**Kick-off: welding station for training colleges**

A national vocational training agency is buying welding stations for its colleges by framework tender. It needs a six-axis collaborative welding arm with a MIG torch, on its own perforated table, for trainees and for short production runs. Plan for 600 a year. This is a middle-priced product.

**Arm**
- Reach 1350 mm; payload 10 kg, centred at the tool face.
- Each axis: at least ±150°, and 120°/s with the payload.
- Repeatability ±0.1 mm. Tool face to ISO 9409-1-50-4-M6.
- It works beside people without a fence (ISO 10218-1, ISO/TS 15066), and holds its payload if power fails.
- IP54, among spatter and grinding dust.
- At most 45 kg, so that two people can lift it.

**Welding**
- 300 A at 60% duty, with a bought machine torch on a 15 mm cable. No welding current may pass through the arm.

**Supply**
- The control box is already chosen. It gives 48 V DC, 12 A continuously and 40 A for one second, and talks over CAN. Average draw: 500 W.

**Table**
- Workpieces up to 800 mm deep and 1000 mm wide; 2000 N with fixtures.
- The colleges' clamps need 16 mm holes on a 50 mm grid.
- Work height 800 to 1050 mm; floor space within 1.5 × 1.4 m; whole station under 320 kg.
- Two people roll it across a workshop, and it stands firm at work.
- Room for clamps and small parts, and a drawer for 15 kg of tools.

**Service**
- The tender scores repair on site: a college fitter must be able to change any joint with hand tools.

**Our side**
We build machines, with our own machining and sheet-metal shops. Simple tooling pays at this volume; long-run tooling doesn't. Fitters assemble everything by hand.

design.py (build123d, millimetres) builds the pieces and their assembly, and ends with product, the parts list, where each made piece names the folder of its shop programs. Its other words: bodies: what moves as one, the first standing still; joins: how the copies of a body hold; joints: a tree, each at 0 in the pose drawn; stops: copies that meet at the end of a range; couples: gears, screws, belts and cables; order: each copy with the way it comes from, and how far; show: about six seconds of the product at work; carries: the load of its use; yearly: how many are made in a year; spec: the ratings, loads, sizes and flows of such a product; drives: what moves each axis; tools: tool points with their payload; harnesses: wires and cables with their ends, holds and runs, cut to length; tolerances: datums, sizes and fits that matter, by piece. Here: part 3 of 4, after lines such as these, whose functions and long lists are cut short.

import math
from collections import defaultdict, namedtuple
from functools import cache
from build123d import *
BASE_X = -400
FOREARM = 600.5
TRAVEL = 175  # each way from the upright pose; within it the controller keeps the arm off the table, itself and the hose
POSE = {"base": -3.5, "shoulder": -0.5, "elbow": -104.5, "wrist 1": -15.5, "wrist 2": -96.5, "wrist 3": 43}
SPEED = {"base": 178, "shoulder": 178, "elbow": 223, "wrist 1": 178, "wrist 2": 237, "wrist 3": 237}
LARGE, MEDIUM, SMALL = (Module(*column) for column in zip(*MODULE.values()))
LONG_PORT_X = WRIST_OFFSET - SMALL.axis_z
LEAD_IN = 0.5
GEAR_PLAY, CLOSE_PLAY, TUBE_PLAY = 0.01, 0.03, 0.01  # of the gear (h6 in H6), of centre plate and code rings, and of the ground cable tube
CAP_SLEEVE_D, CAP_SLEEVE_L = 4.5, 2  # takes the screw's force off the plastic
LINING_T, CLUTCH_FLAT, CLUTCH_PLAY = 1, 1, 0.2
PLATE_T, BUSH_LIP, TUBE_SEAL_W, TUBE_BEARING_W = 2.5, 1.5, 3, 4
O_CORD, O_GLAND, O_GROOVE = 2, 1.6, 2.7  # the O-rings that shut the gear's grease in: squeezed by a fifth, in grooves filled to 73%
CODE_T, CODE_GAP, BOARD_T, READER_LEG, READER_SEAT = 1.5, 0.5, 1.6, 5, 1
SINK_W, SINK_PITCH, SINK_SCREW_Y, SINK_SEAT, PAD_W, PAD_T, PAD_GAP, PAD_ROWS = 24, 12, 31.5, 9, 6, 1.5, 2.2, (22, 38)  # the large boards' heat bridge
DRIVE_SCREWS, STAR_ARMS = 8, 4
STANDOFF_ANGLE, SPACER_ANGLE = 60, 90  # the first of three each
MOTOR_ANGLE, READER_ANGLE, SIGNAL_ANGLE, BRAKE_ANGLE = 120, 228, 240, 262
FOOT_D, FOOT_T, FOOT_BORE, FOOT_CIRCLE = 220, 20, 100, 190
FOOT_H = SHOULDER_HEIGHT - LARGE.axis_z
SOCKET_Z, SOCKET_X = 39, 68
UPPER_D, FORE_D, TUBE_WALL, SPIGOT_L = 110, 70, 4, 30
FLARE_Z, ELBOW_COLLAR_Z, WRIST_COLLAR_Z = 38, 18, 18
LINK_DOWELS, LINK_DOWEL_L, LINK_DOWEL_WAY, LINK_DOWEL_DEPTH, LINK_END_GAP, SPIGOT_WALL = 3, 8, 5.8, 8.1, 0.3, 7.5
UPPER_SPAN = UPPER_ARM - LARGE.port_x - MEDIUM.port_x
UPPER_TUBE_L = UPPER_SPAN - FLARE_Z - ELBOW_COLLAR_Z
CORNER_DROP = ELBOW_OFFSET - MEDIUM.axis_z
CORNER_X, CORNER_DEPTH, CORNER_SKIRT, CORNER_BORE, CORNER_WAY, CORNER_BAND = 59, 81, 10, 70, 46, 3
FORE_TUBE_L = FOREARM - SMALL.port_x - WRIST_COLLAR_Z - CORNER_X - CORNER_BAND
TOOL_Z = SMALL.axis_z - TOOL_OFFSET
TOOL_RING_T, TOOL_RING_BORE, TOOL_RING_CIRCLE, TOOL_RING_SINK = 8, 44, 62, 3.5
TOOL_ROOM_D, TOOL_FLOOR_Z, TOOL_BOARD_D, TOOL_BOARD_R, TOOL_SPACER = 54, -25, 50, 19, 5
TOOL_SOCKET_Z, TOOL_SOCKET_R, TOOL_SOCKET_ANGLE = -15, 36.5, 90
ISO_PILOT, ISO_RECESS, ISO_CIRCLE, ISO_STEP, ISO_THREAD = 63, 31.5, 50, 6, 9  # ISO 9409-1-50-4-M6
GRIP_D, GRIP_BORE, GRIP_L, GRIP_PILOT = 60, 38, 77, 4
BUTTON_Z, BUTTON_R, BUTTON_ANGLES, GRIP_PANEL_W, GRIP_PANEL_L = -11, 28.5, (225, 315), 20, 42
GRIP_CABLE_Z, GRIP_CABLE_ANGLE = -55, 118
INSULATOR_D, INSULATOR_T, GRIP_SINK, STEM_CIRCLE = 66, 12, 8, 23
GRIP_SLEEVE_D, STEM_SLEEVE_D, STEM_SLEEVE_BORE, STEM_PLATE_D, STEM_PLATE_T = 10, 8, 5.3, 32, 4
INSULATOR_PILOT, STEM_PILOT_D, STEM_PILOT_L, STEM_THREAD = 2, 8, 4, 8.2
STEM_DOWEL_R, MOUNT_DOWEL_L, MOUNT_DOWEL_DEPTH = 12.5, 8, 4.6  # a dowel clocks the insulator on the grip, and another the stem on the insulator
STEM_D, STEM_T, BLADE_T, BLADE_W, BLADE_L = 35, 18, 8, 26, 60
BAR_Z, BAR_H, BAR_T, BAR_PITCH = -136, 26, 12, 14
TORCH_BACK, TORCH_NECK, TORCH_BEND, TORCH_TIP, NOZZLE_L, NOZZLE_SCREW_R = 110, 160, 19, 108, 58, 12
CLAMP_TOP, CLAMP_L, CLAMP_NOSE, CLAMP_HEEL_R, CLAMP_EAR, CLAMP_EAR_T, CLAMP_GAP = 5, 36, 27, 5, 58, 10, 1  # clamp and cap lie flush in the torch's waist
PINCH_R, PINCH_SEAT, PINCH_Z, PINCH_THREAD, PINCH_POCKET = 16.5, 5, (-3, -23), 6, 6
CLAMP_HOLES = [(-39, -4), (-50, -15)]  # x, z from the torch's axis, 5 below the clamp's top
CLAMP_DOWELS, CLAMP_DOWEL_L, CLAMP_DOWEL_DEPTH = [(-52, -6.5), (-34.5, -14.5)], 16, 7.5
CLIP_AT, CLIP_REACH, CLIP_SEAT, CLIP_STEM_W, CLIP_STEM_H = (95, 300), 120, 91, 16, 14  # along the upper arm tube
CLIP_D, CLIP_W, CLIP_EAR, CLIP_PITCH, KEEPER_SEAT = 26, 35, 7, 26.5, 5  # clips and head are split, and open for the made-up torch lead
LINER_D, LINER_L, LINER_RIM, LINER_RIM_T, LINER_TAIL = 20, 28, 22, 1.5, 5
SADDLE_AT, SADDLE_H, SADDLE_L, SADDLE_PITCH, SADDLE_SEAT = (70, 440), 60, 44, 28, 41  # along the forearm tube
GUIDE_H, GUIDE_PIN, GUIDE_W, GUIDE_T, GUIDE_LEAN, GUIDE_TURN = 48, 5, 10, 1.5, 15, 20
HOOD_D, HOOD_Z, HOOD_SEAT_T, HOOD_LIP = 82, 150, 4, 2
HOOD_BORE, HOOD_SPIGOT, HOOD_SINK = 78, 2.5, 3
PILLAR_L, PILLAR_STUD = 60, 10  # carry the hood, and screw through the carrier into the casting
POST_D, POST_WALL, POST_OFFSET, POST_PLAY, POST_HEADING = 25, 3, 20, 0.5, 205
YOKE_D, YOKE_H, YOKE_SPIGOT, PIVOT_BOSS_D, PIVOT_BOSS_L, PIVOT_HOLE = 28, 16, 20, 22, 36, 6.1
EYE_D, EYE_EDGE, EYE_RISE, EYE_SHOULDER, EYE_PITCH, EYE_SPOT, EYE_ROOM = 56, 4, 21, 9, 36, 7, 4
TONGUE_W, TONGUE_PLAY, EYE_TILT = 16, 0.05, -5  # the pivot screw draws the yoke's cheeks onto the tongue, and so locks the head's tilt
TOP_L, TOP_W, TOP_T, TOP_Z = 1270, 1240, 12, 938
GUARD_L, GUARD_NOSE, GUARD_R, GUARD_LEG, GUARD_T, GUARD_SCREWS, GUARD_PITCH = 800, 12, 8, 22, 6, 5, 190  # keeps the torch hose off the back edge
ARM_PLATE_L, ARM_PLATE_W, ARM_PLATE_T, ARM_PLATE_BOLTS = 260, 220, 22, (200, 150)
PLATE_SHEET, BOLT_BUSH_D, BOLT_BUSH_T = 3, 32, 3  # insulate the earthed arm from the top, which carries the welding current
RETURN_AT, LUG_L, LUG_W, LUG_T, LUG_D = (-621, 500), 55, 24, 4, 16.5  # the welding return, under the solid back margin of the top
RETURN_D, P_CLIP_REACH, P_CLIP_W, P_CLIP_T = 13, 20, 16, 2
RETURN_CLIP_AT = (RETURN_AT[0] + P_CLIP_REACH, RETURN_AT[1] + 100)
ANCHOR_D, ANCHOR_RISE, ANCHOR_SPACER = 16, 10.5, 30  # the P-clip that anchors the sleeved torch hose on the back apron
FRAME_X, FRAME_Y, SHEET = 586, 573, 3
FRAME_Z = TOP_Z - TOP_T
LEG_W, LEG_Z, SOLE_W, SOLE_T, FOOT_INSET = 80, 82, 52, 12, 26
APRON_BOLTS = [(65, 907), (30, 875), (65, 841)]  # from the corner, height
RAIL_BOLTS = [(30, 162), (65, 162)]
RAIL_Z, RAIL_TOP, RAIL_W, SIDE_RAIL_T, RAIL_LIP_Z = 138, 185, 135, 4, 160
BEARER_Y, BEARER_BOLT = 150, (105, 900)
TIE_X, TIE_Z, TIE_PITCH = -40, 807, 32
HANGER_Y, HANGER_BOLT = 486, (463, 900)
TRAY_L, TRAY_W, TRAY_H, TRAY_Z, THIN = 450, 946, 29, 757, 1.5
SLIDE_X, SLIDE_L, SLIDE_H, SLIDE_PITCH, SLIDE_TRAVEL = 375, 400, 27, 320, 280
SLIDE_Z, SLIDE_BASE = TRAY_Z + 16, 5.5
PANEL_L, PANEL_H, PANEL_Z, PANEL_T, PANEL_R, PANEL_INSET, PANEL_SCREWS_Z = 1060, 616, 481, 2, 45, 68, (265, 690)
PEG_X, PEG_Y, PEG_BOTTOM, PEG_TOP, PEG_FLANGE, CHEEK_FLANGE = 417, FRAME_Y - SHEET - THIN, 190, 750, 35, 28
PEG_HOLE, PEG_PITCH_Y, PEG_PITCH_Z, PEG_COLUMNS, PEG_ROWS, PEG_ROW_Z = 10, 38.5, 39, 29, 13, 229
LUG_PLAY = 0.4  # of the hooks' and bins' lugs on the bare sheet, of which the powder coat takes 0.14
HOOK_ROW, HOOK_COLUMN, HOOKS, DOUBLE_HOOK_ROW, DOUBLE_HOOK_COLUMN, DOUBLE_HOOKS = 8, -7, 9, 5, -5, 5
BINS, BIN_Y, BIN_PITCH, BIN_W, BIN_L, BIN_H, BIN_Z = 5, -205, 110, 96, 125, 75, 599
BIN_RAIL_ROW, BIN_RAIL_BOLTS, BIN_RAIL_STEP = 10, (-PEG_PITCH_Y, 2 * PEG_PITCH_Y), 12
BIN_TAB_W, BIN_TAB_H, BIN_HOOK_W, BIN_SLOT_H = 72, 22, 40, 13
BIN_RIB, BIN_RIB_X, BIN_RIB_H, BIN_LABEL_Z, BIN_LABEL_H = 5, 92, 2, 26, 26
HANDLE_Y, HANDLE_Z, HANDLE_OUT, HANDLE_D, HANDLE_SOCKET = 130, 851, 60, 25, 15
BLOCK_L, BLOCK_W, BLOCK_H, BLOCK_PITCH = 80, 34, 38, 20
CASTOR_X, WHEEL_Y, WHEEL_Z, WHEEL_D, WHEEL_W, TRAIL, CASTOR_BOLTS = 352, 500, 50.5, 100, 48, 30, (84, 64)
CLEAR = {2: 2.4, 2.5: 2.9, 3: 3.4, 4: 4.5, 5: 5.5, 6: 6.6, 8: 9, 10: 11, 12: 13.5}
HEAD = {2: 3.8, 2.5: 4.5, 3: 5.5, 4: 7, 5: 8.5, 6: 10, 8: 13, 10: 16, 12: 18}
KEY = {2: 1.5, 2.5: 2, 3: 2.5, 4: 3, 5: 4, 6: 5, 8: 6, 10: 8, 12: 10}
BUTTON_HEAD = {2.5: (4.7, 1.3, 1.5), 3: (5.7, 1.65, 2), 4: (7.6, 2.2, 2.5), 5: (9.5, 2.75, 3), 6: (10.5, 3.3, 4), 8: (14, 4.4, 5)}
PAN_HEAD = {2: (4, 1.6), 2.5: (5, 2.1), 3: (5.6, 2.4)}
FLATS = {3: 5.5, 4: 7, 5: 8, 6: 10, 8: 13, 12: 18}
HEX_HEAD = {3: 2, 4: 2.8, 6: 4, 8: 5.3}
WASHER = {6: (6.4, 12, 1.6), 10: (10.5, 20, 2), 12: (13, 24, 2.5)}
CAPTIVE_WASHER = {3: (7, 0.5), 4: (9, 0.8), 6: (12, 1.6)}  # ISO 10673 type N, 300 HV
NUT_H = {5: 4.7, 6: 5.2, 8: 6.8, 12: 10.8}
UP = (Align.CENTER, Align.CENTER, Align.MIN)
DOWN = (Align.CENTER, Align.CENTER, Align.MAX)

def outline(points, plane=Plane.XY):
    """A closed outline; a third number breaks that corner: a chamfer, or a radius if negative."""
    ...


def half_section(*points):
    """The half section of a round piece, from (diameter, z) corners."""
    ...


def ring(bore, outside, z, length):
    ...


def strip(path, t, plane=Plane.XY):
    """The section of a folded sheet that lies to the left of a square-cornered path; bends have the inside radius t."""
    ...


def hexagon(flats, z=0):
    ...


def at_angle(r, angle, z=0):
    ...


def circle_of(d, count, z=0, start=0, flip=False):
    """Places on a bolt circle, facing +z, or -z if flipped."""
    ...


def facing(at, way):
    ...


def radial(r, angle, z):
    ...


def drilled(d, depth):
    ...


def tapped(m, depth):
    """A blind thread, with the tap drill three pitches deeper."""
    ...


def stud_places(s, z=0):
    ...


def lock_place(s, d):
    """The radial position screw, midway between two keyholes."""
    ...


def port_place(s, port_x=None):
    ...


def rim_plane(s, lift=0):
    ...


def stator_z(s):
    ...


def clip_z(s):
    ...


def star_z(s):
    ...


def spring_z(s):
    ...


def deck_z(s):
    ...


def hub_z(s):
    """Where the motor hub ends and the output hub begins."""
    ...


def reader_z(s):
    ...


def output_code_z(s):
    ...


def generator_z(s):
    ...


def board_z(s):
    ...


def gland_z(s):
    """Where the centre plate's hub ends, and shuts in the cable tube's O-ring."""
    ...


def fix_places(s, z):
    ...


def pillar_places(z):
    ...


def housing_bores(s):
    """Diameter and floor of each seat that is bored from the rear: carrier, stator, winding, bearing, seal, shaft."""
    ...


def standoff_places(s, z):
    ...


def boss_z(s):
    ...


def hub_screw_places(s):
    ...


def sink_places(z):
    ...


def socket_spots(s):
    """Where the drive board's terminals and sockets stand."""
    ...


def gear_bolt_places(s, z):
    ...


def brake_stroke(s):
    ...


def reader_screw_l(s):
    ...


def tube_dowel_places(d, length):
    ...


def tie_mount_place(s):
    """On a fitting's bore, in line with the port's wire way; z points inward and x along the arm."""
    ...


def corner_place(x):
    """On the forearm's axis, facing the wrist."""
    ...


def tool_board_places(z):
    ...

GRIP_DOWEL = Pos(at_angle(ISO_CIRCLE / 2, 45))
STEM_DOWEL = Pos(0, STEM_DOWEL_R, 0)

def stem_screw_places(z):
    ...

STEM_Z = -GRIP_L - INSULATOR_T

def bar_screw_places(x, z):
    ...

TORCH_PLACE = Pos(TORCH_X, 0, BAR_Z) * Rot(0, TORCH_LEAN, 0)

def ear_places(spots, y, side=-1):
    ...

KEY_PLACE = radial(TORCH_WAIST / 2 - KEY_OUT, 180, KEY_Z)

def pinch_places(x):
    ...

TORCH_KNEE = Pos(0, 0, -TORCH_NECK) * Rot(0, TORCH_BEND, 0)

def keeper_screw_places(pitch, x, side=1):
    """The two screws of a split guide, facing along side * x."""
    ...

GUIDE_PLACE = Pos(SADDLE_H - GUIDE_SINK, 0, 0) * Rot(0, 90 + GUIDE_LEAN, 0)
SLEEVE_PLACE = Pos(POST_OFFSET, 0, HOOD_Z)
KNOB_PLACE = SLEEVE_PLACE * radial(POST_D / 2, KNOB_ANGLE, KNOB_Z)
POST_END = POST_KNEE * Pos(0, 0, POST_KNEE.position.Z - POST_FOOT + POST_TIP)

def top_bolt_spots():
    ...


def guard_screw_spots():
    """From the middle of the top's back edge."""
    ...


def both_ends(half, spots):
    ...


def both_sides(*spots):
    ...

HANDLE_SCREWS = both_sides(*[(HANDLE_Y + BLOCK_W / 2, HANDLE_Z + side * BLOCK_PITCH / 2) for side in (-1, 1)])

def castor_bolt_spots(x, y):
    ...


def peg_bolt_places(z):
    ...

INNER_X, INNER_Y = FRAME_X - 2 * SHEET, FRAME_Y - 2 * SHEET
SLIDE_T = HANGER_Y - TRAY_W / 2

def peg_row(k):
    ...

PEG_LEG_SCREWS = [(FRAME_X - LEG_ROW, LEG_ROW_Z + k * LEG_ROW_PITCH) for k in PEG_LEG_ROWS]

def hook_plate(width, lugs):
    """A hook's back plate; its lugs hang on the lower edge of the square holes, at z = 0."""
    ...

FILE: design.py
def make_hook(width, lugs, prongs, reach):
    plate = hook_plate(width, lugs)
    with BuildPart() as part:
        add(plate)
        for y in prongs:
            with BuildLine():
                FilletPolyline((2, y, -14), (reach, y, -14), (reach + 10, y, -4), radius=8)
            with BuildSketch(Plane((2, y, -14), z_dir=(1, 0, 0))):
                Circle(3)
            sweep()
    return part.part


BIN_X = PEG_X + BIN_RAIL_STEP + THIN
BIN_HANG_Z = BIN_Z + BIN_H - 8


def make_bin_rail():
    """Each bin hooks into the slot of one of its tabs."""
    low, step, middle = peg_row(BIN_RAIL_ROW) - 18, BIN_HANG_Z - 20, BIN_Y + BIN_PITCH * (BINS - 1) / 2
    with BuildPart() as part:
        extrude(strip([(BIN_X - THIN, BIN_HANG_Z), (BIN_X - THIN, step), (PEG_X, step), (PEG_X, low)], THIN, Plane.XZ.offset(-middle)), BIN_PITCH * BINS / 2 - 3, both=True)
        with BuildSketch(Plane.YZ.offset(BIN_X - THIN)) as tabs:
            with Locations([(BIN_Y + k * BIN_PITCH, BIN_HANG_Z) for k in range(BINS)]):
                Rectangle(BIN_TAB_W, BIN_TAB_H, align=(Align.CENTER, Align.MIN))
                Rectangle(BIN_HOOK_W + 2, BIN_SLOT_H, align=(Align.CENTER, Align.MIN), mode=Mode.SUBTRACT)
            fillet(tabs.vertices().group_by(Axis.Y)[-1], 4)
        extrude(amount=THIN)
        with Locations([facing((PEG_X + THIN, y, peg_row(BIN_RAIL_ROW)), (1, 0, 0)) for y in BIN_RAIL_BOLTS]):
            drilled(CLEAR[8], THIN)
    return part.part


def make_bin():
    hang, heel, throat = BIN_HANG_Z - BIN_Z, -BIN_RAIL_STEP, -THIN - LUG_PLAY
    with BuildPart() as part:
        extrude(outline([(0, 0), (BIN_L - 8, 0), (BIN_L, 10), (BIN_L, 42), (BIN_L - 25, BIN_H), (0, BIN_H)], Plane.XZ), BIN_W / 2, both=True)
        extrude(outline([(2, 2), (BIN_L - 9, 2), (BIN_L - 2, 11), (BIN_L - 2, BIN_H), (2, BIN_H)], Plane.XZ), BIN_W / 2 - 4, both=True, mode=Mode.SUBTRACT)
        extrude(outline([(0, hang), (0, hang + 3), (-THIN - 2.5, hang + 3), (-THIN - 2.5, hang - 8), (throat - 0.3, hang - 8), (throat, hang - 6), (throat, hang)], Plane.XZ),
                BIN_HOOK_W / 2, both=True)
        extrude(outline([(0, 4), (0, 8), (heel, 8), (heel, 4)], Plane.XZ), BIN_W / 4, both=True)
        # The sides lie back between the stacking rim and two upright ribs, and the front has a recess for a label.
        with Locations([((BIN_RIB + BIN_RIB_X) / 2, side * BIN_W / 2, 0) for side in (-1, 1)]):
            Box(BIN_RIB_X - BIN_RIB, 2 * BIN_RIB_H, BIN_H - BIN_RIB, align=UP, mode=Mode.SUBTRACT)
        with Locations([(BIN_L, side * BIN_W / 2, 0) for side in (-1, 1)]):
            Box(2 * (BIN_L - BIN_RIB_X - BIN_RIB), 2 * BIN_RIB_H, BIN_H - BIN_RIB, align=UP, mode=Mode.SUBTRACT)
        with Locations((BIN_L, 0, BIN_LABEL_Z)):
            Box(1.2, BIN_W - 3 * BIN_RIB, BIN_LABEL_H, mode=Mode.SUBTRACT)
    return part.part


def make_handle_block():
    """Stands on x = 0; the bar enters its face at z = 0."""
    with BuildPart() as part:
        extrude(outline([(0, -BLOCK_H / 2), (BLOCK_L, -BLOCK_H / 2, -5), (BLOCK_L, BLOCK_H / 2, -5), (0, BLOCK_H / 2)]), BLOCK_W, dir=(0, 0, -1))
        with Locations((HANDLE_OUT, 0, 0)):
            drilled(HANDLE_D + 0.2, HANDLE_SOCKET)
        with Locations([facing((0, side * BLOCK_PITCH / 2, -BLOCK_W / 2), (-1, 0, 0)) for side in (-1, 1)]):
            tapped(6, 15)
    return part.part


HANDLE_L = 2 * (HANDLE_Y + HANDLE_SOCKET) - 0.4


def make_handle_bar():
    with BuildPart() as part:
        revolve(ring(HANDLE_D - 6, HANDLE_D, 0, HANDLE_L))
    return part.part


def make_levelling_foot():
    with BuildPart() as part:
        revolve(half_section((0, 0), (78, 0), (78, 8, -2), (30, 20), (12, 22), (12, LEG_Z + 40, 1), (0, LEG_Z + 40)))
        extrude(hexagon(17, 20), 12)
    return part.part


def castor_plate():
    with BuildSketch(Plane.XY.offset(RAIL_Z - 4)) as sketch:
        RectangleRounded(CASTOR_BOLTS[0] + 24, CASTOR_BOLTS[1] + 24, 10)
        with Locations(castor_bolt_spots(0, 0)):
            Circle(CLEAR[8] / 2, mode=Mode.SUBTRACT)
    return sketch.sketch


def castor_fork(cheek, trail):
    """Two cheeks under a bridge, and their axle."""
    with BuildPart() as part:
        extrude(outline(cheek, Plane.XZ), WHEEL_W / 2 + 4, both=True)
        with Locations((0, 0, cheek[0][1] - 4)):
            Box(200, WHEEL_W + 0.4, 200, align=DOWN, mode=Mode.SUBTRACT)
        with Locations((trail, 0, WHEEL_Z)):
            Cylinder(6, WHEEL_W + 16, rotation=(90, 0, 0))
    return part.part


def make_fixed_castor():
    fork = castor_fork([(28, RAIL_Z - 4), (-28, RAIL_Z - 4), (-25, WHEEL_Z - 20, -22), (25, WHEEL_Z - 20, -22)], 0)
    with BuildPart() as part:
        extrude(castor_plate(), 4)
        add(fork)
    return part.part


def make_swivel_plate():
    with BuildPart() as part:
        extrude(castor_plate(), 4)
        revolve(half_section((20.2, RAIL_Z - 14), (66, RAIL_Z - 14, -3), (66, RAIL_Z - 4), (40.2, RAIL_Z - 4), (40.2, RAIL_Z - 9.1), (20.2, RAIL_Z - 9.1)))
    return part.part


def make_swivel_fork():
    top = RAIL_Z - 14.1
    fork = castor_fork([(33, top), (-33, top), (TRAIL - 22, WHEEL_Z - 16, -14), (TRAIL + 16, WHEEL_Z - 16, -14), (TRAIL + 28, top - 22), (33, top - 18)], TRAIL)
    with BuildPart() as part:
        add(fork)
        pedal = [(TRAIL + 5, top - 22), (TRAIL + 68, top - 22), (TRAIL + 72, top - 2), (TRAIL + 34, top - 6), (TRAIL + 26, top - 18), (TRAIL + 5, top - 18)]
        extrude(outline(pedal, Plane.XZ), WHEEL_W / 2 + 2, both=True)
        revolve(half_section((0, top), (20, top), (20, RAIL_Z - 9), (40, RAIL_Z - 9), (40, RAIL_Z - 4.1), (0, RAIL_Z - 4.1)))
    return part.part


def make_wheel():
    half = WHEEL_W / 2
    with BuildPart() as part:
        revolve(half_section((12.2, -half), (30, -half), (34, 5 - half), (70, 5 - half), (74, -half), (WHEEL_D, -half, -8),
                             (WHEEL_D, half, -8), (74, half), (70, half - 5), (34, half - 5), (30, half), (12.2, half)))
    return part.part


# ================================================================ standard parts
def make_cap_screw(m, length):
    with BuildPart() as part:
        Cylinder(m / 2, length, align=DOWN)
        Cylinder(HEAD[m] / 2, m, align=UP)
        extrude(hexagon(KEY[m], m), -0.55 * m, mode=Mode.SUBTRACT)
    return part.part


def make_button_screw(m, length):
    d, h, key = BUTTON_HEAD[m]
    with BuildPart() as part:
        revolve(half_section((0, -length), (m, -length), (m, 0), (d, 0), (d, 0.2 * h), (0.8 * d, 0.65 * h), (0.45 * d, h), (0, h)))
        extrude(hexagon(key, h), -0.6 * h, mode=Mode.SUBTRACT)
    return part.part


def make_pan_screw(m, length):
    d, h = PAN_HEAD[m]
    with BuildPart() as part:
        revolve(half_section((0, -length), (m, -length), (m, 0), (d, 0), (d, h, 0.4 * h), (0, h)))
        with Locations(Pos(0, 0, h), Pos(0, 0, h) * Rot(0, 0, 90)):
            Box(0.5 * d, 0.12 * d, h, mode=Mode.SUBTRACT)
    return part.part


def make_hex_screw(m, length):
    """With a captive hardened washer, which bridges the keyhole's slot."""
    d, t = CAPTIVE_WASHER[m]
    with BuildPart() as part:
        Cylinder(m / 2, length - t, align=DOWN)
        Cylinder(d / 2, t, align=UP)
        extrude(hexagon(FLATS[m], t), HEX_HEAD[m])
    return part.part


def make_set_screw(m, length):
    with BuildPart() as part:
        revolve(half_section((0, -length), (m, -length, 0.12 * m), (m, 0), (0, 0)))
        extrude(hexagon(0.45 * m), -0.75 * m, mode=Mode.SUBTRACT)
    return part.part


def make_countersunk_screw(m, length):
    with BuildPart() as part:
        revolve(half_section((0, -length), (m, -length), (m, -0.62 * m), (2.24 * m, 0), (0, 0)))
        extrude(hexagon(2 * m / 3), -0.44 * m, mode=Mode.SUBTRACT)
    return part.part


def make_nut(m):
    with BuildPart() as part:
        extrude(hexagon(FLATS[m]), NUT_H[m])
        Hole(m / 2)
    return part.part


def make_lock_nut(m):
    with BuildPart() as part:
        extrude(hexagon(FLATS[m]), NUT_H[m])
        revolve(half_section((0, 0), (FLATS[m] - 0.6, 0), (FLATS[m] - 0.6, m + 1, 0.7), (0, m + 1)))
        Hole(m / 2)
    return part.part


def make_washer(bore, outside, t):
    with BuildPart() as part:
        revolve(ring(bore, outside, 0, t))
    return part.part


def make_dowel(d, length):
    edge = min(LEAD_IN, d / 10)
    with BuildPart() as part:
        revolve(half_section((0, 0), (d, 0, edge), (d, length, edge), (0, length)))
    return part.part


def make_o_ring(bore):
    with BuildPart() as part:
        Torus((bore + O_CORD) / 2, O_CORD / 2)
    return part.part


# ================================================================ where each copy sits, on which body, and when it is fitted
PLACES, BODIES, JOINS = defaultdict(list), defaultdict(list, table=[]), []
JOINTS, STOPS, COUPLES, DRIVES, HARNESSES = [], [], [], [], []
X, Y, Z = Vector(1, 0, 0), Vector(0, 1, 0), Vector(0, 0, 1)


def point(place, *at):
    return [round(v, 3) for v in (place * Pos(*at)).position]


def way(place, *along):
    return Vector([round(v, 6) for v in (place * Pos(*(along or Z))).position - place.position])


def fit(piece, place=Location(), body="table", **joins):
    """Places one copy; a keyword such as glue="Other-1" joins it to that copy."""
    PLACES[piece].append(place)
    name = f"{piece}-{len(PLACES[piece])}"
    BODIES[body].append(name)
    JOINS.extend([name, other, how] for how, other in joins.items())
    return name


def put(names, source=None, travel=0, **more):
    step = {"put": names if isinstance(names, list) else [names], **more}
    return {**step, "from": source, "travel": travel} if travel else step


def group(name, *steps):
    return {"group": name, "steps": list(steps)}


def screws(piece, places, body="table", travel=30):
    """One step for each direction that the screws are driven from."""
    sets = defaultdict(list)
    for at in places:
        sets[tuple(way(at))].append(fit(piece, at, body))
    return [put(names, source, travel) for source, names in sets.items()]


def from_inside(piece, at, *moves):
    """Brought in through the table's open side."""
    middle = Vector(0, 0, TOP_Z / 2)
    return put(fit(piece, at), path=[*moves, middle - sum(moves, at.position), Y * TOP_W])


def bolted(m, length, places, grip, *detour):
    steps = screws(f"Button screw M{m}x{length}", places, travel=length + 2)
    return steps + [from_inside(f"Nut M{m}", at * Pos(0, 0, -grip) * Rot(180, 0, 0), way(at) * -length, *detour) for at in places]


def bolted_low(places, grip):
    """The rails' bolts, whose nuts come in under the end rails."""
    steps = screws("Button screw M8x16", places, travel=18)
    for at in places:
        x, y = (math.copysign(1, v) for v in point(at)[:2])
        steps.append(put(fit("Nut M8", at * Pos(0, 0, -grip) * Rot(180, 0, 0)), path=[way(at) * -16, Y * -200 * y, Z * -60, X * 200 * x]))
    return steps


def bolted_cheek(places, grip):
    """Through a leg and the pegboard's cheek; the nuts come in from the front."""
    return screws("Button screw M5x12", places, travel=14) + [
        put(fit("Nut M5", at * Pos(0, 0, -grip) * Rot(180, 0, 0)), path=[way(at) * -120, X * 200]) for at in places]


def studs(s, port, body):
    return screws(f"Hex screw M{s.stud}x{s.stud_l}", [port * at for at in stud_places(s, s.flange_t)], body)


def coupling(s, port, newcomer, body, side):
    """Twists a keyhole flange and a port together; side is 1 if the flange is on the newcomer."""
    seam = port * Pos(0, 0, s.lip)
    sliding = fit(f"{s.name} sliding ring", seam, body)
    return [put(f"@{newcomer}", way(port) * side, 60, turn={"at": point(port), "axis": way(port), "angle": -side * s.twist}),
            *screws(f"Button screw M{s.lock}x{s.lock_l}", [port * lock_place(s, s.port_d)], body),
            put(sliding, in_place="opened"), put(fit(f"{s.name} band", seam, body), in_place="opened")]


JointParts = namedtuple("JointParts", "s case out body housing carrier board stator solenoid reader bushes tube_open")


def heat_bridge(case, body):
    bridge, x = fit("Heat bridge", case, body), socket_spots(LARGE)["J5"][0]
    return [put(bridge, way(case), 70), *screws("Cap screw M3x14", [case * at for at in sink_places(deck_z(LARGE) + SINK_SEAT)], body, 70),
            put([fit("Gap pad", case * Pos(x, y, board_z(LARGE) - PAD_GAP), body, glue=bridge) for y in PAD_ROWS], way(case), 70)]


def joint_module(axis, s, case, out, inboard, outboard, case_moves, housing_piece=None, hooded=False):
    """Builds one joint on the bench. case places the housing and out the output flange."""
    body, out_body = (outboard, inboard) if case_moves else (inboard, outboard)
    rotor, rear, n = f"{axis} rotor", way(case), s.name
    far = s.cap_z
    housing = fit(housing_piece or f"{n} housing", case, body)
    seal = fit(f"{n} lip seal", case * Pos(0, 0, housing_bores(s)[4][1]), body, press=housing)
    stator = fit(f"{n} stator", case, body, glue=housing)
    shaft = fit(f"{n} rotor shaft", case, rotor)
    magnet = fit(f"{n} magnet rotor", case, rotor, glue=shaft)
    bearings = [[fit(f"{n} bearing inner", case * Pos(0, 0, z), rotor, press=shaft), fit(f"{n} bearing outer", case * Pos(0, 0, z), body)]
                for z in (s.web_z - s.bearing_w, s.carrier_z)]
    carrier = fit("Hooded carrier" if hooded else f"{n} carrier", case, body)
    generator = fit(f"{n} wave generator", case, rotor, press=shaft)
    flexspline = fit(f"{n} flexspline", out, out_body)
    gear = [fit(f"{n} circular spline", case, body), fit(f"{n} output outer ring", case, body), fit(f"{n} output inner ring", out, out_body), flexspline]
    plate = fit(f"{n} centre plate", out, out_body)
    tube = fit(f"{n} cable tube", out, out_body, glue=plate)
    brake = case * Pos(at_angle(s.pin_r, BRAKE_ANGLE, deck_z(s)))
    solenoid = fit(f"{n} solenoid", brake, body)
    pin = fit(f"{n} brake pin", brake, f"{axis} brake")
    star = fit(f"{n} brake star", case * Pos(0, 0, star_z(s)) * Rot(0, 0, BRAKE_ANGLE + 180 / STAR_ARMS), f"{axis} clutch")
    clutch = [fit(f"{n} {piece}", case * Pos(0, 0, z), rotor) for piece, z in (
        ("clutch spring", spring_z(s)), ("clutch ring", spring_z(s) + s.spring_l), ("lining", star_z(s) - LINING_T), ("lining", star_z(s) + s.star_t), ("clutch ring", clip_z(s) - s.clutch_t))]
    clutch.insert(3, star)
    motor_hub = fit(f"{n} motor hub", case, rotor, press=shaft)
    output_hub = fit(f"{n} output hub", case, out_body)
    steady = case * Pos(0, 0, hub_z(s) - TUBE_BEARING_W)
    reader = fit(f"{n} encoder reader", case, body)
    board = fit(f"{n} drive board", case * Pos(0, 0, board_z(s)), body)
    bushes = [fit(f"{n} cable bush", out, out_body), fit(f"{n} cable bush", case * Pos(0, 0, board_z(s)), body)]
    steps = [
        put(housing), put(seal, rear, far), put(stator, rear, far),
        group(rotor, put(shaft), *[put(piece, rear, far) for piece in clutch], put(fit(f"{n} circlip", case * Pos(0, 0, clip_z(s)), rotor, snap=shaft), rear, far),
              put(magnet, -rear, far), put(bearings[0], -rear, far), put(bearings[1], rear, far)),
        put(f"@{rotor}", rear, far),
        put(fit(f"{n} wave spring", case * Pos(0, 0, s.carrier_z + s.bearing_w), body), rear, far), put(carrier, rear, far),
        *screws(f"Cap screw M{s.fix}x{s.fix_l}", [case * at for at in fix_places(s, deck_z(s))], body, 70),
        # The wave generator and then the motor hub are pressed on while the shaft's other end stands on an anvil, so that no bearing is loaded; the gear then slides over the generator.
        put(generator, -rear, far),
        group(f"{axis} motor hub", put(motor_hub), put(fit(f"{n} motor code ring", case * Pos(0, 0, hub_z(s) - CODE_T), rotor, glue=motor_hub), rear, 20),
              put([fit(f"{n} tube bearing outer", steady, rotor, press=motor_hub), fit(f"{n} tube bearing inner", steady, out_body)], rear, 20)),
        put(f"@{axis} motor hub", rear, 70),
        put(fit(f"{n} inner seal", case * Pos(0, 0, generator_z(s) - TUBE_SEAL_W), rotor, press=generator), -rear, far),
        group(f"{axis} gear", put(gear), put(fit(f"{n} spline O-ring", case * Pos(0, 0, s.gear_z - O_GLAND / 2), body), rear, 20)), put(f"@{axis} gear", -rear, far),
        *screws(f"Cap screw M{s.bolt}x{s.bolt_l}", [case * at for at in gear_bolt_places(s, s.nose_z + s.bolt_sink)], body, 90),
        put(fit(f"{n} tube O-ring", out * Pos(0, 0, gland_z(s) + O_GROOVE - O_CORD / 2), out_body), -rear, 30),
        put(fit(f"{n} flange", out, out_body), -rear, 30),
        *screws(f"Cap screw M{s.drive}x{s.drive_l}", [out * at for at in circle_of(s.drive_circle, DRIVE_SCREWS, s.drive + 0.5, flip=True)], out_body, 40),
        group(f"{axis} tube", put(plate), put(tube, rear, 20)),
        put(f"@{axis} tube", -rear, far),
        *screws(f"Pan screw M{s.plate_screw}x6", [out * at for at in circle_of(s.plate_circle, 3, flip=True)], out_body),
        put([solenoid, pin], rear, 70),
        put(reader, rear, 70),
        *screws(f"Pan screw M2.5x{reader_screw_l(s)}", [case * at for at in circle_of(2 * s.reader_r, 2, reader_z(s) + BOARD_T)], body, 70),
        group(f"{axis} output hub", put(output_hub), put(fit(f"{n} output code ring", case * Pos(0, 0, output_code_z(s)), out_body, glue=output_hub), -rear, 20)),
        put(f"@{axis} output hub", rear, 70),
        *screws("Set screw M2x4", [case * at * Pos(0, 0, -TUBE_PLAY / 2) for at in hub_screw_places(s)], out_body, s.barrel_d / 2),
        # The bus wires are now drawn through the open tube. Each slit grommet is laid round them at its mark, which sets the length that twists, and is then seated.
        put(bushes[0], -rear, 20),
        *(heat_bridge(case, body) if s is LARGE else []),
        *screws(f"Standoff M3x{s.spacer_l}", [case * at for at in circle_of(2 * s.spacer_r, 3, deck_z(s), SPACER_ANGLE)], body, 70),
        *screws(f"Standoff M3x{PILLAR_L if hooded else s.standoff_l}", [case * at for at in (pillar_places(deck_z(s)) if hooded else standoff_places(s, deck_z(s)))], body, 70),
        put(board, rear, 70), put(bushes[1], rear, 70),
        *screws("Pan screw M3x6", [case * at for at in circle_of(2 * s.spacer_r, 3, board_z(s) + BOARD_T, SPACER_ANGLE)], body, 40),
        put(fit(f"{n} gasket", case * rim_plane(s).location, body, glue=housing), rear, 70),
        *studs(s, case * port_place(s, LONG_PORT_X if housing_piece else None), body)]
    hinge = {"type": "hinge", "at": point(case, 0, 0, s.nose_z + s.race_w / 2), "axis": rear}
    JOINTS.append({"name": axis, "on": inboard, "moves": outboard, "range": [-TRAVEL - POSE[axis], TRAVEL - POSE[axis]], **hinge})
    JOINTS.append({"name": rotor, "on": body, "moves": rotor, **hinge, "at": point(case, 0, 0, s.axis_z)})
    JOINTS.append({"name": f"{axis} clutch", "on": rotor, "moves": f"{axis} clutch", **hinge, "at": point(case, 0, 0, star_z(s)), "holds_by": [clutch[2], star]})
    JOINTS.append({"name": f"{axis} brake", "type": "slide", "on": body, "moves": f"{axis} brake", "at": point(brake), "axis": -rear,
                   "range": [0, brake_stroke(s)], "holds_by": [solenoid, pin]})
    STOPS.extend({"joint": f"{axis} brake", "at": end, "between": [pin, solenoid]} for end in (0, brake_stroke(s)))
    COUPLES.append({"follows": rotor, "drive": axis, "ratio": s.ratio if case_moves else -s.ratio, "between": [generator, flexspline], "unit": True})
    DRIVES.append({"joint": axis, "by": [stator, magnet], "rated": s.rated, "peak": s.peak, "speed": SPEED[axis], "brake": True})
    return JointParts(s, case, out, body, housing, carrier, board, stator, solenoid, reader, bushes, f"@{axis} output hub"), group(f"{axis} joint", *steps)


def close_cap(j):
    cap = fit(f"{j.s.name} cap", j.case, j.body)
    sleeves = [fit("Cap sleeve", j.case * at, j.body, press=cap) for at in standoff_places(j.s, boss_z(j.s))]
    return [group(cap, put(cap), put(sleeves, -way(j.case), 40)), put(f"@{cap}", way(j.case), 70)]


# ---------------------------------------------------------------- the chain of frames
MOUNT = Pos(BASE_X, 0, TOP_Z + PLATE_SHEET + ARM_PLATE_T)
OUT_1 = MOUNT * Pos(0, 0, FOOT_H)
CASE_1 = OUT_1 * Rot(0, 0, POSE["base"] - 90)
OUT_2 = CASE_1 * port_place(LARGE)
CASE_2 = OUT_2 * Rot(0, 0, POSE["shoulder"])
UPPER_ROOT = CASE_2 * port_place(LARGE)
UPPER_TUBE = UPPER_ROOT * Pos(0, 0, FLARE_Z) * Rot(0, 0, -90)
UPPER_END = UPPER_ROOT * Pos(0, 0, UPPER_SPAN) * Rot(180, 0, 0)
CASE_3 = UPPER_END * port_place(MEDIUM).inverse()
OUT_3 = CASE_3 * Rot(0, 0, 180 + POSE["elbow"])
FORE_TUBE = OUT_3 * corner_place(CORNER_X + CORNER_BAND)
FORE_END = OUT_3 * Plane((FOREARM - SMALL.port_x, 0, -CORNER_DROP), x_dir=(0, 0, -1), z_dir=(-1, 0, 0)).location
CASE_4 = FORE_END * port_place(SMALL).inverse()
OUT_4 = CASE_4 * Rot(0, 0, POSE["wrist 1"])
CASE_5 = OUT_4 * port_place(SMALL, LONG_PORT_X).inverse()
OUT_5 = CASE_5 * Rot(0, 0, POSE["wrist 2"])
CASE_6 = OUT_5 * port_place(SMALL).inverse()
OUT_6 = CASE_6 * Rot(0, 0, 180 + POSE["wrist 3"])
TOOL = OUT_6 * Pos(0, 0, TOOL_Z)
TORCH = TOOL * TORCH_PLACE
TIP = TORCH * TORCH_KNEE * Pos(0, 0, -TORCH_TIP)
TOOL_SOCKET = OUT_6 * radial(TOOL_SOCKET_R, TOOL_SOCKET_ANGLE, TOOL_SOCKET_Z)
BASE_SOCKET = MOUNT * radial(SOCKET_X, 180, SOCKET_Z)
GRIP_GLAND = TOOL * radial(BUTTON_R, GRIP_CABLE_ANGLE, GRIP_CABLE_Z)
RETURN_LUG = Plane((*RETURN_AT, FRAME_Z), x_dir=Y, z_dir=-Z).location
BACK_EDGE = Pos(-TOP_L / 2, 0, FRAME_Z)
ANCHOR = Plane((SHEET - FRAME_X - ANCHOR_SPACER, *HANGER_BOLT), x_dir=Z, z_dir=-X).location
CLIP_EYES = [UPPER_TUBE * Pos(CLIP_REACH, 0, z + (CLIP_STEM_H - LINER_L) / 2) for z in CLIP_AT]
GUIDE = FORE_TUBE * Pos(0, 0, SADDLE_AT[0]) * GUIDE_PLACE * Rot(0, 0, 180 + GUIDE_TURN)
POST = CASE_6 * SLEEVE_PLACE * Rot(0, 0, POST_HEADING)
YOKE = POST * POST_END * Pos(0, 0, YOKE_H)
EYE = YOKE * Rot(EYE_TILT, 0, 0) * Plane((0, 0, EYE_RISE), x_dir=-Z, z_dir=Y).location

# The table's four faces: x along the face, y inward.
SIDES = [Rot(0, 0, turn) * Pos(0, -FRAME_Y, 0) for turn in (0, 180)]
ENDS = [Rot(0, 0, turn) * Pos(0, -FRAME_X, 0) for turn in (90, 270)]
FRONT = ENDS[0]
BEHIND_LEG = Pos(0, SHEET, 0)


def on_face(face, spots, depth=0):
    return [face * facing((x, depth, z), (0, -1, 0)) for x, z in spots]


def build_table():
    steps = [group("chassis", put([fit("Side rail", face * BEHIND_LEG) for face in SIDES]), put([fit("Castor channel", Pos(end * CASTOR_X, 0, 0)) for end in (1, -1)], Z, 60),
                   *[step for k in (0, 1) for end in (1, -1) for step in castor(k, end)])]
    for k, face in enumerate(SIDES):
        side = [put(fit("Side apron", face * BEHIND_LEG))]
        for end, corner in ((-1, face * Pos(-FRAME_X, 0, 0)), (1, ENDS[k] * Pos(-FRAME_Y, 0, 0))):
            leg, foot = fit("Leg", corner), corner * Pos(FOOT_INSET, FOOT_INSET, 0)
            spindle = fit("Levelling foot", foot)
            side += [group(leg, put(leg), put(fit("Leg sole", corner * Pos(0, 0, LEG_Z), weld=leg), -Z, 30),
                           group(spindle, put(spindle), put(fit("Nut M12", foot * Pos(0, 0, LEG_Z) * Rot(180, 0, 0)), Z, 60)), put(f"@{spindle}", -Z, 60)),
                     put(f"@{leg}", way(face, end, 0, 0), 100)]
        steps.append(group(f"side {k + 1}", *side, *bolted(8, 16, on_face(face, both_ends(FRAME_X, APRON_BOLTS)), 2 * SHEET)))
    steps += [put("@chassis"), put([fit("End rail", face * BEHIND_LEG) for face in ENDS], Z, 100), put("@side 1", -Y, 200),
              group("pegboard", put(fit("Pegboard")), *pegboard_fittings()), put("@pegboard", Y, TOP_W), group("deck", *deck()), put("@deck", Y, TOP_W), put("@side 2", Y, 200)]
    for face in SIDES:
        steps += bolted_low(on_face(face, both_ends(FRAME_X, RAIL_BOLTS)), SHEET + SIDE_RAIL_T)
    for face in ENDS:
        steps += bolted_low(on_face(face, both_ends(FRAME_Y, RAIL_BOLTS)), 2 * SHEET)
    steps += [put(fit("Button screw M8x16", at), path=[Z * 20, X * 200]) for at in peg_bolt_places(RAIL_TOP + THIN)]
    steps += [put(fit("Nut M8", at * Rot(180, 0, 0)), path=[Z * -16, Y * -at.position.Y, Z * -60, X * 200]) for at in peg_bolt_places(RAIL_TOP - SHEET)]
    for face, end in zip(SIDES, (1, -1)):
        steps += bolted_cheek(on_face(face, [(end * x, z) for x, z in PEG_LEG_SCREWS]), SHEET + THIN)
        steps += bolted(8, 16, on_face(face, both_sides((TIE_PITCH / 2, TIE_Z)), SHEET), 2 * SHEET, Z * -100)
    for face in ENDS:
        steps += bolted(8, 16, on_face(face, both_ends(FRAME_Y, APRON_BOLTS)), 2 * SHEET, way(face, 0, 1, 0) * 200, Z * -200)
    steps += [put(fit("Side panel", SIDES[0]), -Y, 40),
              *bolted(5, 12, on_face(SIDES[0], [(PANEL_INSET - FRAME_X, z) for z in PANEL_SCREWS_Z], -PANEL_T), PANEL_T + SHEET, X * 200),
              *bolted_cheek(on_face(SIDES[0], [(FRAME_X - PANEL_INSET, z) for z in PANEL_SCREWS_Z], -PANEL_T), PANEL_T + SHEET + THIN),
              put(fit("Table top", Pos(0, 0, FRAME_Z)), Z, 40),
              *[from_inside("Cap screw M8x12", facing((x, y, FRAME_Z - SHEET), -Z), Z * -35, X * (60 - x) if x > 0 else X * 60, Z * -200) for x, y in top_bolt_spots()],
              *[put(fit(piece, RETURN_LUG * Pos(0, 0, z)), -Z, 60) for piece, z in (("Return lug", 0), ("Washer M10", LUG_T), ("Cap screw M10x16", LUG_T + WASHER[10][2]))],
              *[put(fit(piece, Pos(*RETURN_CLIP_AT, FRAME_Z - z) * Rot(180, 0, 0)), -Z, 60) for piece, z in (("Return clip", 0), ("Cap screw M8x12", P_CLIP_T))],
              put(fit("Edge guard", BACK_EDGE), -X, 60), *screws("Button screw M5x12", [BACK_EDGE * facing((x, y, -GUARD_T), -Z) for x, y in guard_screw_spots()])]
    spots = [MOUNT * at for at in GridLocations(*ARM_PLATE_BOLTS, 2, 2)]
    under = [at * Pos(0, 0, -ARM_PLATE_T - PLATE_SHEET - TOP_T) * Rot(180, 0, 0) for at in spots]
    plate = fit("Arm plate", MOUNT)
    return steps + [put(fit("Plate sheet", Pos(BASE_X, 0, TOP_Z)), Z, 40), put(plate, Z, 40), *screws("Cap screw M12x45", [at * Pos(0, 0, -13) for at in spots], travel=70),
                    *[from_inside(piece, at * Pos(0, 0, z), Z * -200) for at in under
                      for piece, z in (("Bolt bush", 0), ("Washer M12", BOLT_BUSH_T), ("Nut M12", BOLT_BUSH_T + WASHER[12][2]))],
                    put([fit("Dowel 8x24", MOUNT * at, press=plate) for at in circle_of(FOOT_CIRCLE, 2, -14, 90)], Z, 40)]

def castor(k, end):
    """Swivel castors at the handle's end, fixed ones under the arm."""
    name = f"{'front' if end > 0 else 'rear'} wheel {k + 1}"
    at = Pos(end * CASTOR_X, (2 * k - 1) * WHEEL_Y, 0)
    axle = at * facing((TRAIL if end > 0 else 0, 0, WHEEL_Z), Y)
    fork = f"swivel {k + 1}" if end > 0 else "table"
    unit = [fit("Swivel plate", at), fit("Swivel fork", at, fork)] if end > 0 else [fit("Fixed castor", at)]
    if end > 0:
        JOINTS.append({"name": fork, "type": "hinge", "on": "table", "moves": fork, "at": point(at, 0, 0, RAIL_Z - 9), "axis": Z})
    JOINTS.append({"name": name, "type": "hinge", "on": fork, "moves": name, "at": point(axle), "axis": Y})
    unit.append(fit("Swivel wheel" if end > 0 else "Fixed wheel", axle, name))
    spots = castor_bolt_spots(0, 0)
    return [put(unit, -Z, 60), *[put(fit("Button screw M8x20", at * facing((x, y, RAIL_Z - 4), -Z)), path=[Z * -21, way(at, 0, y, 0) * 8]) for x, y in spots],
            *screws("Nut M8", [at * Pos(x, y, RAIL_Z + SIDE_RAIL_T + SHEET) for x, y in spots], travel=60)]


def pegboard_fittings():
    hang = lambda y, row: Pos(PEG_X, y, peg_row(row) - PEG_HOLE / 2)
    hooks = [fit("Hook", hang((HOOK_COLUMN + 2 * k) * PEG_PITCH_Y, HOOK_ROW), rests="Pegboard-1") for k in range(HOOKS)]
    hooks += [fit("Two-lug tool holder" if k % 2 else "Tool holder", hang((DOUBLE_HOOK_COLUMN + 2.5 * k) * PEG_PITCH_Y, DOUBLE_HOOK_ROW), rests="Pegboard-1") for k in range(DOUBLE_HOOKS)]
    return [put(hooks, path=[Z * 6, X * 200]), put(fit("Bin rail"), X, 200),
            *bolted(8, 16, [facing((PEG_X + THIN, y, peg_row(BIN_RAIL_ROW)), X) for y in BIN_RAIL_BOLTS], 2 * THIN),
            put([fit("Bin", Pos(BIN_X, BIN_Y + k * BIN_PITCH, BIN_Z), rests="Bin rail-1") for k in range(BINS)], path=[Z * 9, X * 200])]


def deck():
    """The end aprons with what hangs between them: tray, cross tie and bearers; and the handle outside."""
    steps = [put(fit("Tray", body="tray"))]
    for side, hanger in ((1, "Left hanger"), (-1, "Right hanger")):
        slide = Pos(SLIDE_X, side * HANGER_Y, SLIDE_Z) * Rot(side * 90, 0, 0)
        holes = [slide * at for at in GridLocations(SLIDE_PITCH, 0, 2, 1)]
        steps += [put([fit("Slide track", slide), fit("Slide runner", slide, "tray")], Y * side, 30),
                  *screws("Button screw M4x6", [at * Pos(0, 0, SLIDE_T + THIN) for at in holes], "tray", 10), put(fit(hanger), Y * side, 60),
                  *screws("Button screw M4x8", [at * Pos(0, 0, -SHEET) * Rot(180, 0, 0) for at in holes], travel=10)]
    # The slides hold the tray shut and stop it at the end by themselves, and let it out only when their levers are pressed
    JOINTS.append({"name": "tray", "type": "slide", "on": "table", "moves": "tray", "at": [SLIDE_X, 0, SLIDE_Z], "axis": X, "range": [0, SLIDE_TRAVEL], "comes_out": True})
    steps += [put(fit("Cross tie"), Z, 200), *bolted(8, 16, [facing((TIE_X, side * HANGER_BOLT[0], TIE_Z), -X) for side in (-1, 1)], 2 * SHEET, Z * -100),
              put(fit("End apron", FRONT * BEHIND_LEG), X, 100), *bolted(8, 16, on_face(FRONT, both_sides(HANGER_BOLT), SHEET), 2 * SHEET, X * -470, Z * -200),
              put([fit("Bearer", Rot(0, 0, turn)) for turn in (0, 180)], path=[X * -60, Z * 100]), put(fit("End apron", ENDS[1] * BEHIND_LEG), -X, 100)]
    for face in ENDS:
        steps += bolted(8, 16, on_face(face, both_sides(BEARER_BOLT), SHEET), 2 * SHEET, way(face, 0, 1, 0) * 470, Z * -200)
    blocks = [Pos(FRAME_X - SHEET, side * HANDLE_Y, HANDLE_Z) * Rot(side * 90, 0, 0) for side in (-1, 1)]
    return steps + [group("handle", put(fit("Handle block", blocks[0])), put(fit("Handle bar", facing((FRAME_X - SHEET + HANDLE_OUT, -HANDLE_L / 2, HANDLE_Z), Y)), Y, 40),
                          put(fit("Handle block", blocks[1]), Y, 40)),
                    put("@handle", X, 40), *[put(fit("Cap screw M6x16", facing((INNER_X, y, z), -X)), path=[X * -470, Z * -200]) for y, z in HANDLE_SCREWS]]


def link_dowels(ends, place, d, length, body):
    """Pressed into the spigots of the two ends while the link lies in its fixture."""
    return [put(fit("Dowel 5x8", place * at * Pos(0, 0, -LINK_DOWEL_DEPTH), body, press=ends[k // LINK_DOWELS]), way(place * at), 40)
            for k, at in enumerate(tube_dowel_places(d, length))]


def tie_mount(s, fitting, place, body):
    at = place * tie_mount_place(s)
    return put(fit("Tie mount", at, body, press=fitting), path=[way(at) * 8, way(place) * -30])


def build_links():
    """Foot, upper arm, forearm and tool end, each ready for its couplings."""
    foot = [put(fit("Foot", MOUNT)), put(fit("Base socket", BASE_SOCKET), -X, 80), *studs(LARGE, OUT_1, "table")]
    tube = fit("Upper arm tube", UPPER_TUBE, "upper arm")
    upper = group("upper arm", put(tube), put(fit("Shoulder fitting", UPPER_ROOT, "upper arm", glue=tube), -way(UPPER_ROOT), 50),
                  put(fit("Elbow fitting", UPPER_END, "upper arm", glue=tube), -way(UPPER_END), 50),
                  *link_dowels(("Shoulder fitting-1", "Elbow fitting-1"), UPPER_TUBE, UPPER_D, UPPER_TUBE_L, "upper arm"),
                  tie_mount(LARGE, "Shoulder fitting-1", UPPER_ROOT, "upper arm"), tie_mount(MEDIUM, "Elbow fitting-1", UPPER_END, "upper arm"))
    corner = fit("Corner", OUT_3, "forearm")
    tube = fit("Forearm tube", FORE_TUBE, "forearm", glue=corner)
    fore = group("forearm", put(corner), put(fit("Corner band", OUT_3 * corner_place(CORNER_X), "forearm"), way(FORE_TUBE), 50), put(tube, way(FORE_TUBE), 50),
                 put(fit("Wrist fitting", FORE_END, "forearm", glue=tube), way(FORE_TUBE), 50), *link_dowels((corner, "Wrist fitting-1"), FORE_TUBE, FORE_D, FORE_TUBE_L, "forearm"),
                 tie_mount(SMALL, "Wrist fitting-1", FORE_END, "forearm"), *studs(MEDIUM, OUT_3, "forearm"))
    rear = way(OUT_6)
    tool = group("tool end", put(fit("Tool body", OUT_6, "tool")), *screws("Board spacer", [OUT_6 * at for at in tool_board_places(TOOL_FLOOR_Z)], "tool"),
                 put(fit("Tool board", OUT_6 * Pos(0, 0, TOOL_FLOOR_Z + TOOL_SPACER), "tool"), rear, 40),
                 *screws("Pan screw M2.5x10", [OUT_6 * at for at in tool_board_places(TOOL_FLOOR_Z + TOOL_SPACER + BOARD_T)], "tool"),
                 put(fit("Tool socket", TOOL_SOCKET, "tool"), way(TOOL_SOCKET), 30), put(fit("Tool ring", OUT_6, "tool"), rear, 30),
                 *screws("Countersunk screw M3x14", [OUT_6 * at for at in circle_of(TOOL_RING_CIRCLE, SMALL.studs, -0.14)], "tool"), *studs(SMALL, OUT_6, "tool"))
    return foot, upper, fore, tool


def build_torch():
    down, disc, stem = -way(TOOL), TOOL * Pos(0, 0, -GRIP_L), TOOL * Pos(0, 0, STEM_Z)
    seats = [TOOL * at for at in circle_of(ISO_CIRCLE, 4, STEM_Z + GRIP_SINK, flip=True)]
    grip, blade, insulator = fit("Grip", TOOL, "tool"), fit("Stem", stem, "tool"), fit("Insulator", disc, "tool")
    clamp = fit("Torch clamp", TORCH, "tool")
    half_in = Pos(0, 0, -MOUNT_DOWEL_L / 2)
    return [group("insulator", put(insulator), put([fit("Stem sleeve", stem * at, "tool", glue=insulator) for at in stem_screw_places(0)], -down, 30),
                  put([fit("Grip sleeve", stem * at, "tool", glue=insulator) for at in circle_of(ISO_CIRCLE, 4, GRIP_SINK)], -down, 30)),
            group("grip barrel", put(grip), put(fit("Dowel 4x8", disc * GRIP_DOWEL * half_in, "tool", press=grip), down, 20),
                  put(fit("Dowel 6x12", TOOL * circle_of(ISO_CIRCLE, 1, -6, 45)[0], "tool", press=grip), -down, 30)),
            group("grip", put(blade), put(fit("Dowel 4x8", stem * STEM_DOWEL * half_in, "tool", press=blade), -down, 20), put("@insulator", -down, 30),
                  put(fit("Stem plate", disc * Pos(0, 0, INSULATOR_PILOT), "tool"), -down, 30),
                  *screws("Cap screw M5x25", [disc * at for at in stem_screw_places(INSULATOR_PILOT + STEM_PLATE_T)], "tool"), put("@grip barrel", -down, 30),
                  *screws("Button", [TOOL * radial(BUTTON_R, angle, BUTTON_Z) for angle in BUTTON_ANGLES], "tool"), *screws("Gland", [GRIP_GLAND], "tool")),
            put("@grip", down, 30),
            *screws("Washer M6", seats, "tool", 80), *screws("Cap screw M6x90", [at * Pos(0, 0, WASHER[6][2]) for at in seats], "tool", 170),
            put([fit("Head cap", at * Pos(0, 0, WASHER[6][2] + 6), "tool", press="Insulator-1") for at in seats], down, 80),
            put(fit("Torch bar", TOOL, "tool"), way(TOOL, 1, 0, 0), 60),
            *screws("Button screw M6x20", [TOOL * at for at in bar_screw_places(-BLADE_T / 2, BAR_Z)], "tool", 50),
            group("clamp", put(clamp), put(fit("Dowel 4x12", TORCH * KEY_PLACE, "tool", press=clamp), way(TORCH * KEY_PLACE), 50),
                  put([fit("Dowel 5x16", TORCH * at, "tool", press=clamp) for at in ear_places(CLAMP_DOWELS, BAR_T / 2 + CLAMP_EAR_T)], way(TOOL, 0, 1, 0), 30)),
            put("@clamp", way(TOOL, 0, 1, 0), 60), *screws("Button screw M5x20", [TORCH * at for at in ear_places(CLAMP_HOLES, -BAR_T / 2)], "tool"),
            put([fit("Torch", TORCH, "tool"), fit("Nozzle insulator", TIP, "tool"), fit("Nozzle", TIP, "tool")], way(TORCH, *X), 60),
            put(fit("Clamp cap", TORCH, "tool"), way(TORCH, *X), 40), *screws("Cap screw M3x10", [TORCH * at for at in pinch_places(PINCH_SEAT)], "tool")]


def build_hose_supports():
    """The open halves of the holders, and the steps that close them on the hose."""
    steps, closing = [], []
    for z, liner in zip(CLIP_AT, CLIP_EYES):
        at, eye = UPPER_TUBE * Pos(0, 0, z), UPPER_TUBE * Pos(CLIP_REACH, 0, z)
        clip, keeper, outward = fit("Hose clip", at, "upper arm"), fit("Clip keeper", eye, "upper arm"), way(at, 1, 0, 0)
        steps += [put(clip, outward, 40), *screws("Cap screw M4x40", [at * radial(CLIP_SEAT, 0, 0)], "upper arm", 100)]
        closing += [put(fit("Hose bush", liner, "upper arm"), outward, 40), put(keeper, outward, 40),
                    *screws("Cap screw M3x10", [eye * spot for spot in keeper_screw_places(CLIP_PITCH, KEEPER_SEAT)], "upper arm")]
    for z in SADDLE_AT:
        at = FORE_TUBE * Pos(0, 0, z)
        steps += [put(fit("Saddle", at, "forearm"), way(at, 1, 0, 0), 40),
                  *screws("Cap screw M4x10", [at * radial(SADDLE_SEAT, 0, side * SADDLE_PITCH / 2) for side in (-1, 1)], "forearm", 50)]
    hood = fit("Hood", CASE_6, "wrist 2")
    post = fit("Hose post", POST, "wrist 2")
    yoke, eye = fit("Post yoke", YOKE, "wrist 2", glue=post), fit("Hose eye", EYE, "wrist 2")
    steps += [*screws("Stud clip", [GUIDE], "forearm"),
              group("hood", put(hood), put(fit("Hood seat", CASE_6 * rim_plane(SMALL).location, "wrist 2", glue=hood), -way(CASE_6), 30)), put("@hood", way(CASE_6), 75),
              *screws("Cap screw M3x8", [CASE_6 * at for at in pillar_places(HOOD_Z - HOOD_SINK)], "wrist 2", 50),
              group("post", put(post), put(yoke, way(YOKE), 30), put(eye, way(YOKE), 40),
                    *screws("Button screw M6x45", [YOKE * radial(PIVOT_BOSS_L / 2, 0, 0)], "wrist 2", 50),
                    *screws("Lock nut M6", [YOKE * radial(PIVOT_BOSS_L / 2, 180, 0)], "wrist 2")),
              put("@post", way(POST), 60), *screws("Knob", [CASE_6 * KNOB_PLACE], "wrist 2")]
    return steps, closing + [put(fit("Hose bush", EYE, "wrist 2"), way(YOKE), 40), put(fit("Eye keeper", EYE, "wrist 2"), way(YOKE), 40),
                             *screws("Cap screw M3x14", [EYE * at for at in keeper_screw_places(EYE_PITCH, -KEEPER_SEAT, -1)], "wrist 2", 40),
                             put(fit("Anchor spacer", ANCHOR * Pos(0, 0, -ANCHOR_SPACER)), -X, 80), put(fit("Anchor clip", ANCHOR), -X, 60),
                             *bolted(8, 45, [ANCHOR * Pos(0, 0, P_CLIP_T)], P_CLIP_T + ANCHOR_SPACER + SHEET, X * 100, Z * -200)]


J1, BASE_JOINT = joint_module("base", LARGE, CASE_1, OUT_1, "table", "shoulder", True)
J2, SHOULDER_JOINT = joint_module("shoulder", LARGE, CASE_2, OUT_2, "shoulder", "upper arm", True)
J3, ELBOW_JOINT = joint_module("elbow", MEDIUM, CASE_3, OUT_3, "upper arm", "forearm", False)
J4, WRIST_1_JOINT = joint_module("wrist 1", SMALL, CASE_4, OUT_4, "forearm", "wrist 1", False)
J5, WRIST_2_JOINT = joint_module("wrist 2", SMALL, CASE_5, OUT_5, "wrist 1", "wrist 2", False, "Long-port housing")
J6, WRIST_3_JOINT = joint_module("wrist 3", SMALL, CASE_6, OUT_6, "wrist 2", "tool", False, hooded=True)
TABLE = build_table()
FOOT, UPPER_LINK, FORE_LINK, TOOL_END = build_links()
ORDER = [*TABLE,
         BASE_JOINT, group("base", *FOOT, *coupling(LARGE, OUT_1, "base joint", "table", 1)),
         put("@base", Z, 40), *[put(fit("Cap screw M10x30", MOUNT * at), path=[Z * 45, at.position * 2]) for at in circle_of(FOOT_CIRCLE, 4, FOOT_T - 10, 45)],
         SHOULDER_JOINT, *coupling(LARGE, OUT_2, "shoulder joint", "shoulder", 1),
         UPPER_LINK, *coupling(LARGE, UPPER_ROOT, "upper arm", "upper arm", 1),
         ELBOW_JOINT, *coupling(MEDIUM, UPPER_END, "elbow joint", "upper arm", -1),
         FORE_LINK, *coupling(MEDIUM, OUT_3, "forearm", "forearm", -1),
         WRIST_1_JOINT, *coupling(SMALL, FORE_END, "wrist 1 joint", "forearm", -1),
         WRIST_2_JOINT, *coupling(SMALL, OUT_4, "wrist 2 joint", "wrist 1", -1),
         WRIST_3_JOINT, *coupling(SMALL, OUT_5, "wrist 3 joint", "wrist 2", -1),
         TOOL_END, *coupling(SMALL, OUT_6, "tool end", "tool", -1)]
for j in (J1, J2, J3, J4, J5):
    ORDER += close_cap(j) + screws("Cap screw M3x8", [j.case * at for at in standoff_places(j.s, boss_z(j.s) + CAP_SLEEVE_L)], j.body)
HOSE_SUPPORTS, HOSE_KEEPERS = build_hose_supports()
ORDER += HOSE_SUPPORTS + build_torch() + HOSE_KEEPERS

# ================================================================ wiring
ENCODER_NETS = ["+3V3", "GND", "SCK", "MISO", "CS_MOTOR", "CS_OUTPUT"]
TOOL_NETS = ["GND", "TOOL_12V", "DI0", "DI1", "DO0", "DO1", "AI0", "AI1"]
COLOURS = ["white", "brown", "green", "yellow", "grey", "pink", "blue", "red"]
TOOL_SOCKET_SPOTS = {"J1": (0, -15), "J3": (14, -4), "J2": (-2, 12)}


def led(place, *spots):
    return [point(place, *spot) for spot in spots]


def socket(j, ref, *out):
    return {"board": j.board, "ref": ref, **({"out": way(j.case, *out)} if out else {})}


def lead(copy, place, row, pitch):
    return {"on": copy, "by": "lead", "at": point(place), "out": way(place), "row": row, "pitch": pitch}


def joint_leads(axis, j):
    """Motor, brake and encoder leads, up through the notches of carrier and board."""
    s, spots = j.s, socket_spots(j.s)
    r, top = s.board_d / 2, board_z(s) + BOARD_T
    motor_l, brake_l, encoder_l = s.lead_l
    x, y = spots["J5"]
    HARNESSES.append({
        "name": f"{axis} motor", "after": j.board,
        "ends": {"stator": lead(j.stator, j.case * Pos(at_angle(s.lead_r, MOTOR_ANGLE, stator_z(s) + s.stator_l)), way(j.case, *at_angle(1, MOTOR_ANGLE + 90)), s.way_w / 2 - 3.5),
                 "board": socket(j, "J5", *Y)},
        "runs": [["stator", motor_l, *led(j.case, at_angle(s.lead_r + 1.5, MOTOR_ANGLE, deck_z(s)), at_angle(r, MOTOR_ANGLE, top - 2), (x - r / 8, y + 13, top + 5)), "board"]],
        "wires": [[phase, f"stator.{k}", f"board.{k}", f"{s.motor_wire} silicone {colour}", s.motor_amps] for k, phase, colour in zip((1, 2, 3), "UVW", ("yellow", "green", "blue"))]})
    over = lambda ref, angle: [at_angle(r - 0.5, angle, top - 3), at_angle(r - 1, angle, top + 8), (at_angle(r, angle, top + 13) + Vector(*spots[ref], top + 13)) / 2]
    coil = at_angle(s.pin_r, BRAKE_ANGLE, deck_z(s) + s.solenoid_l / 2) - X * s.solenoid_d / 2
    HARNESSES.append({
        "name": f"{axis} brake", "after": j.board,
        "ends": {"coil": lead(j.solenoid, j.case * facing(coil, -X), way(j.case), 1), "board": {**socket(j, "J6"), "keyed": "by the lead's length"}},
        "runs": [["coil", brake_l, *led(j.case, *over("J6", SIGNAL_ANGLE + 2)), "board"]],
        "wires": [["COIL", "coil.1", "board.1", "AWG28 PTFE red", 0.05], ["BRAKE", "coil.2", "board.2", "AWG28 PTFE black", 0.05]]})
    HARNESSES.append({
        "name": f"{axis} encoders", "after": j.board,
        "ends": {"reader": lead(j.reader, j.case * radial(s.code_d / 2 + 1, READER_ANGLE, reader_z(s) + BOARD_T / 2), way(j.case, *at_angle(1, READER_ANGLE + 90)), 0.8),
                 "board": socket(j, "J7")},
        "runs": [["reader", encoder_l, *led(j.case, at_angle(r - 8, READER_ANGLE + 5, reader_z(s) + 2), *over("J7", SIGNAL_ANGLE - 2)), "board"]],
        "wires": [[net, f"reader.{k}", f"board.{k}", f"AWG28 PTFE {colour}", 0.05] for k, (net, colour) in enumerate(zip(ENCODER_NETS, COLOURS), 1)]})


# One end of a bus link: its two sockets, the breakout where power and CAN part, and the ways and lengths from the sockets to it.
BusEnd = namedtuple("BusEnd", "power can fork to_power to_can tails")
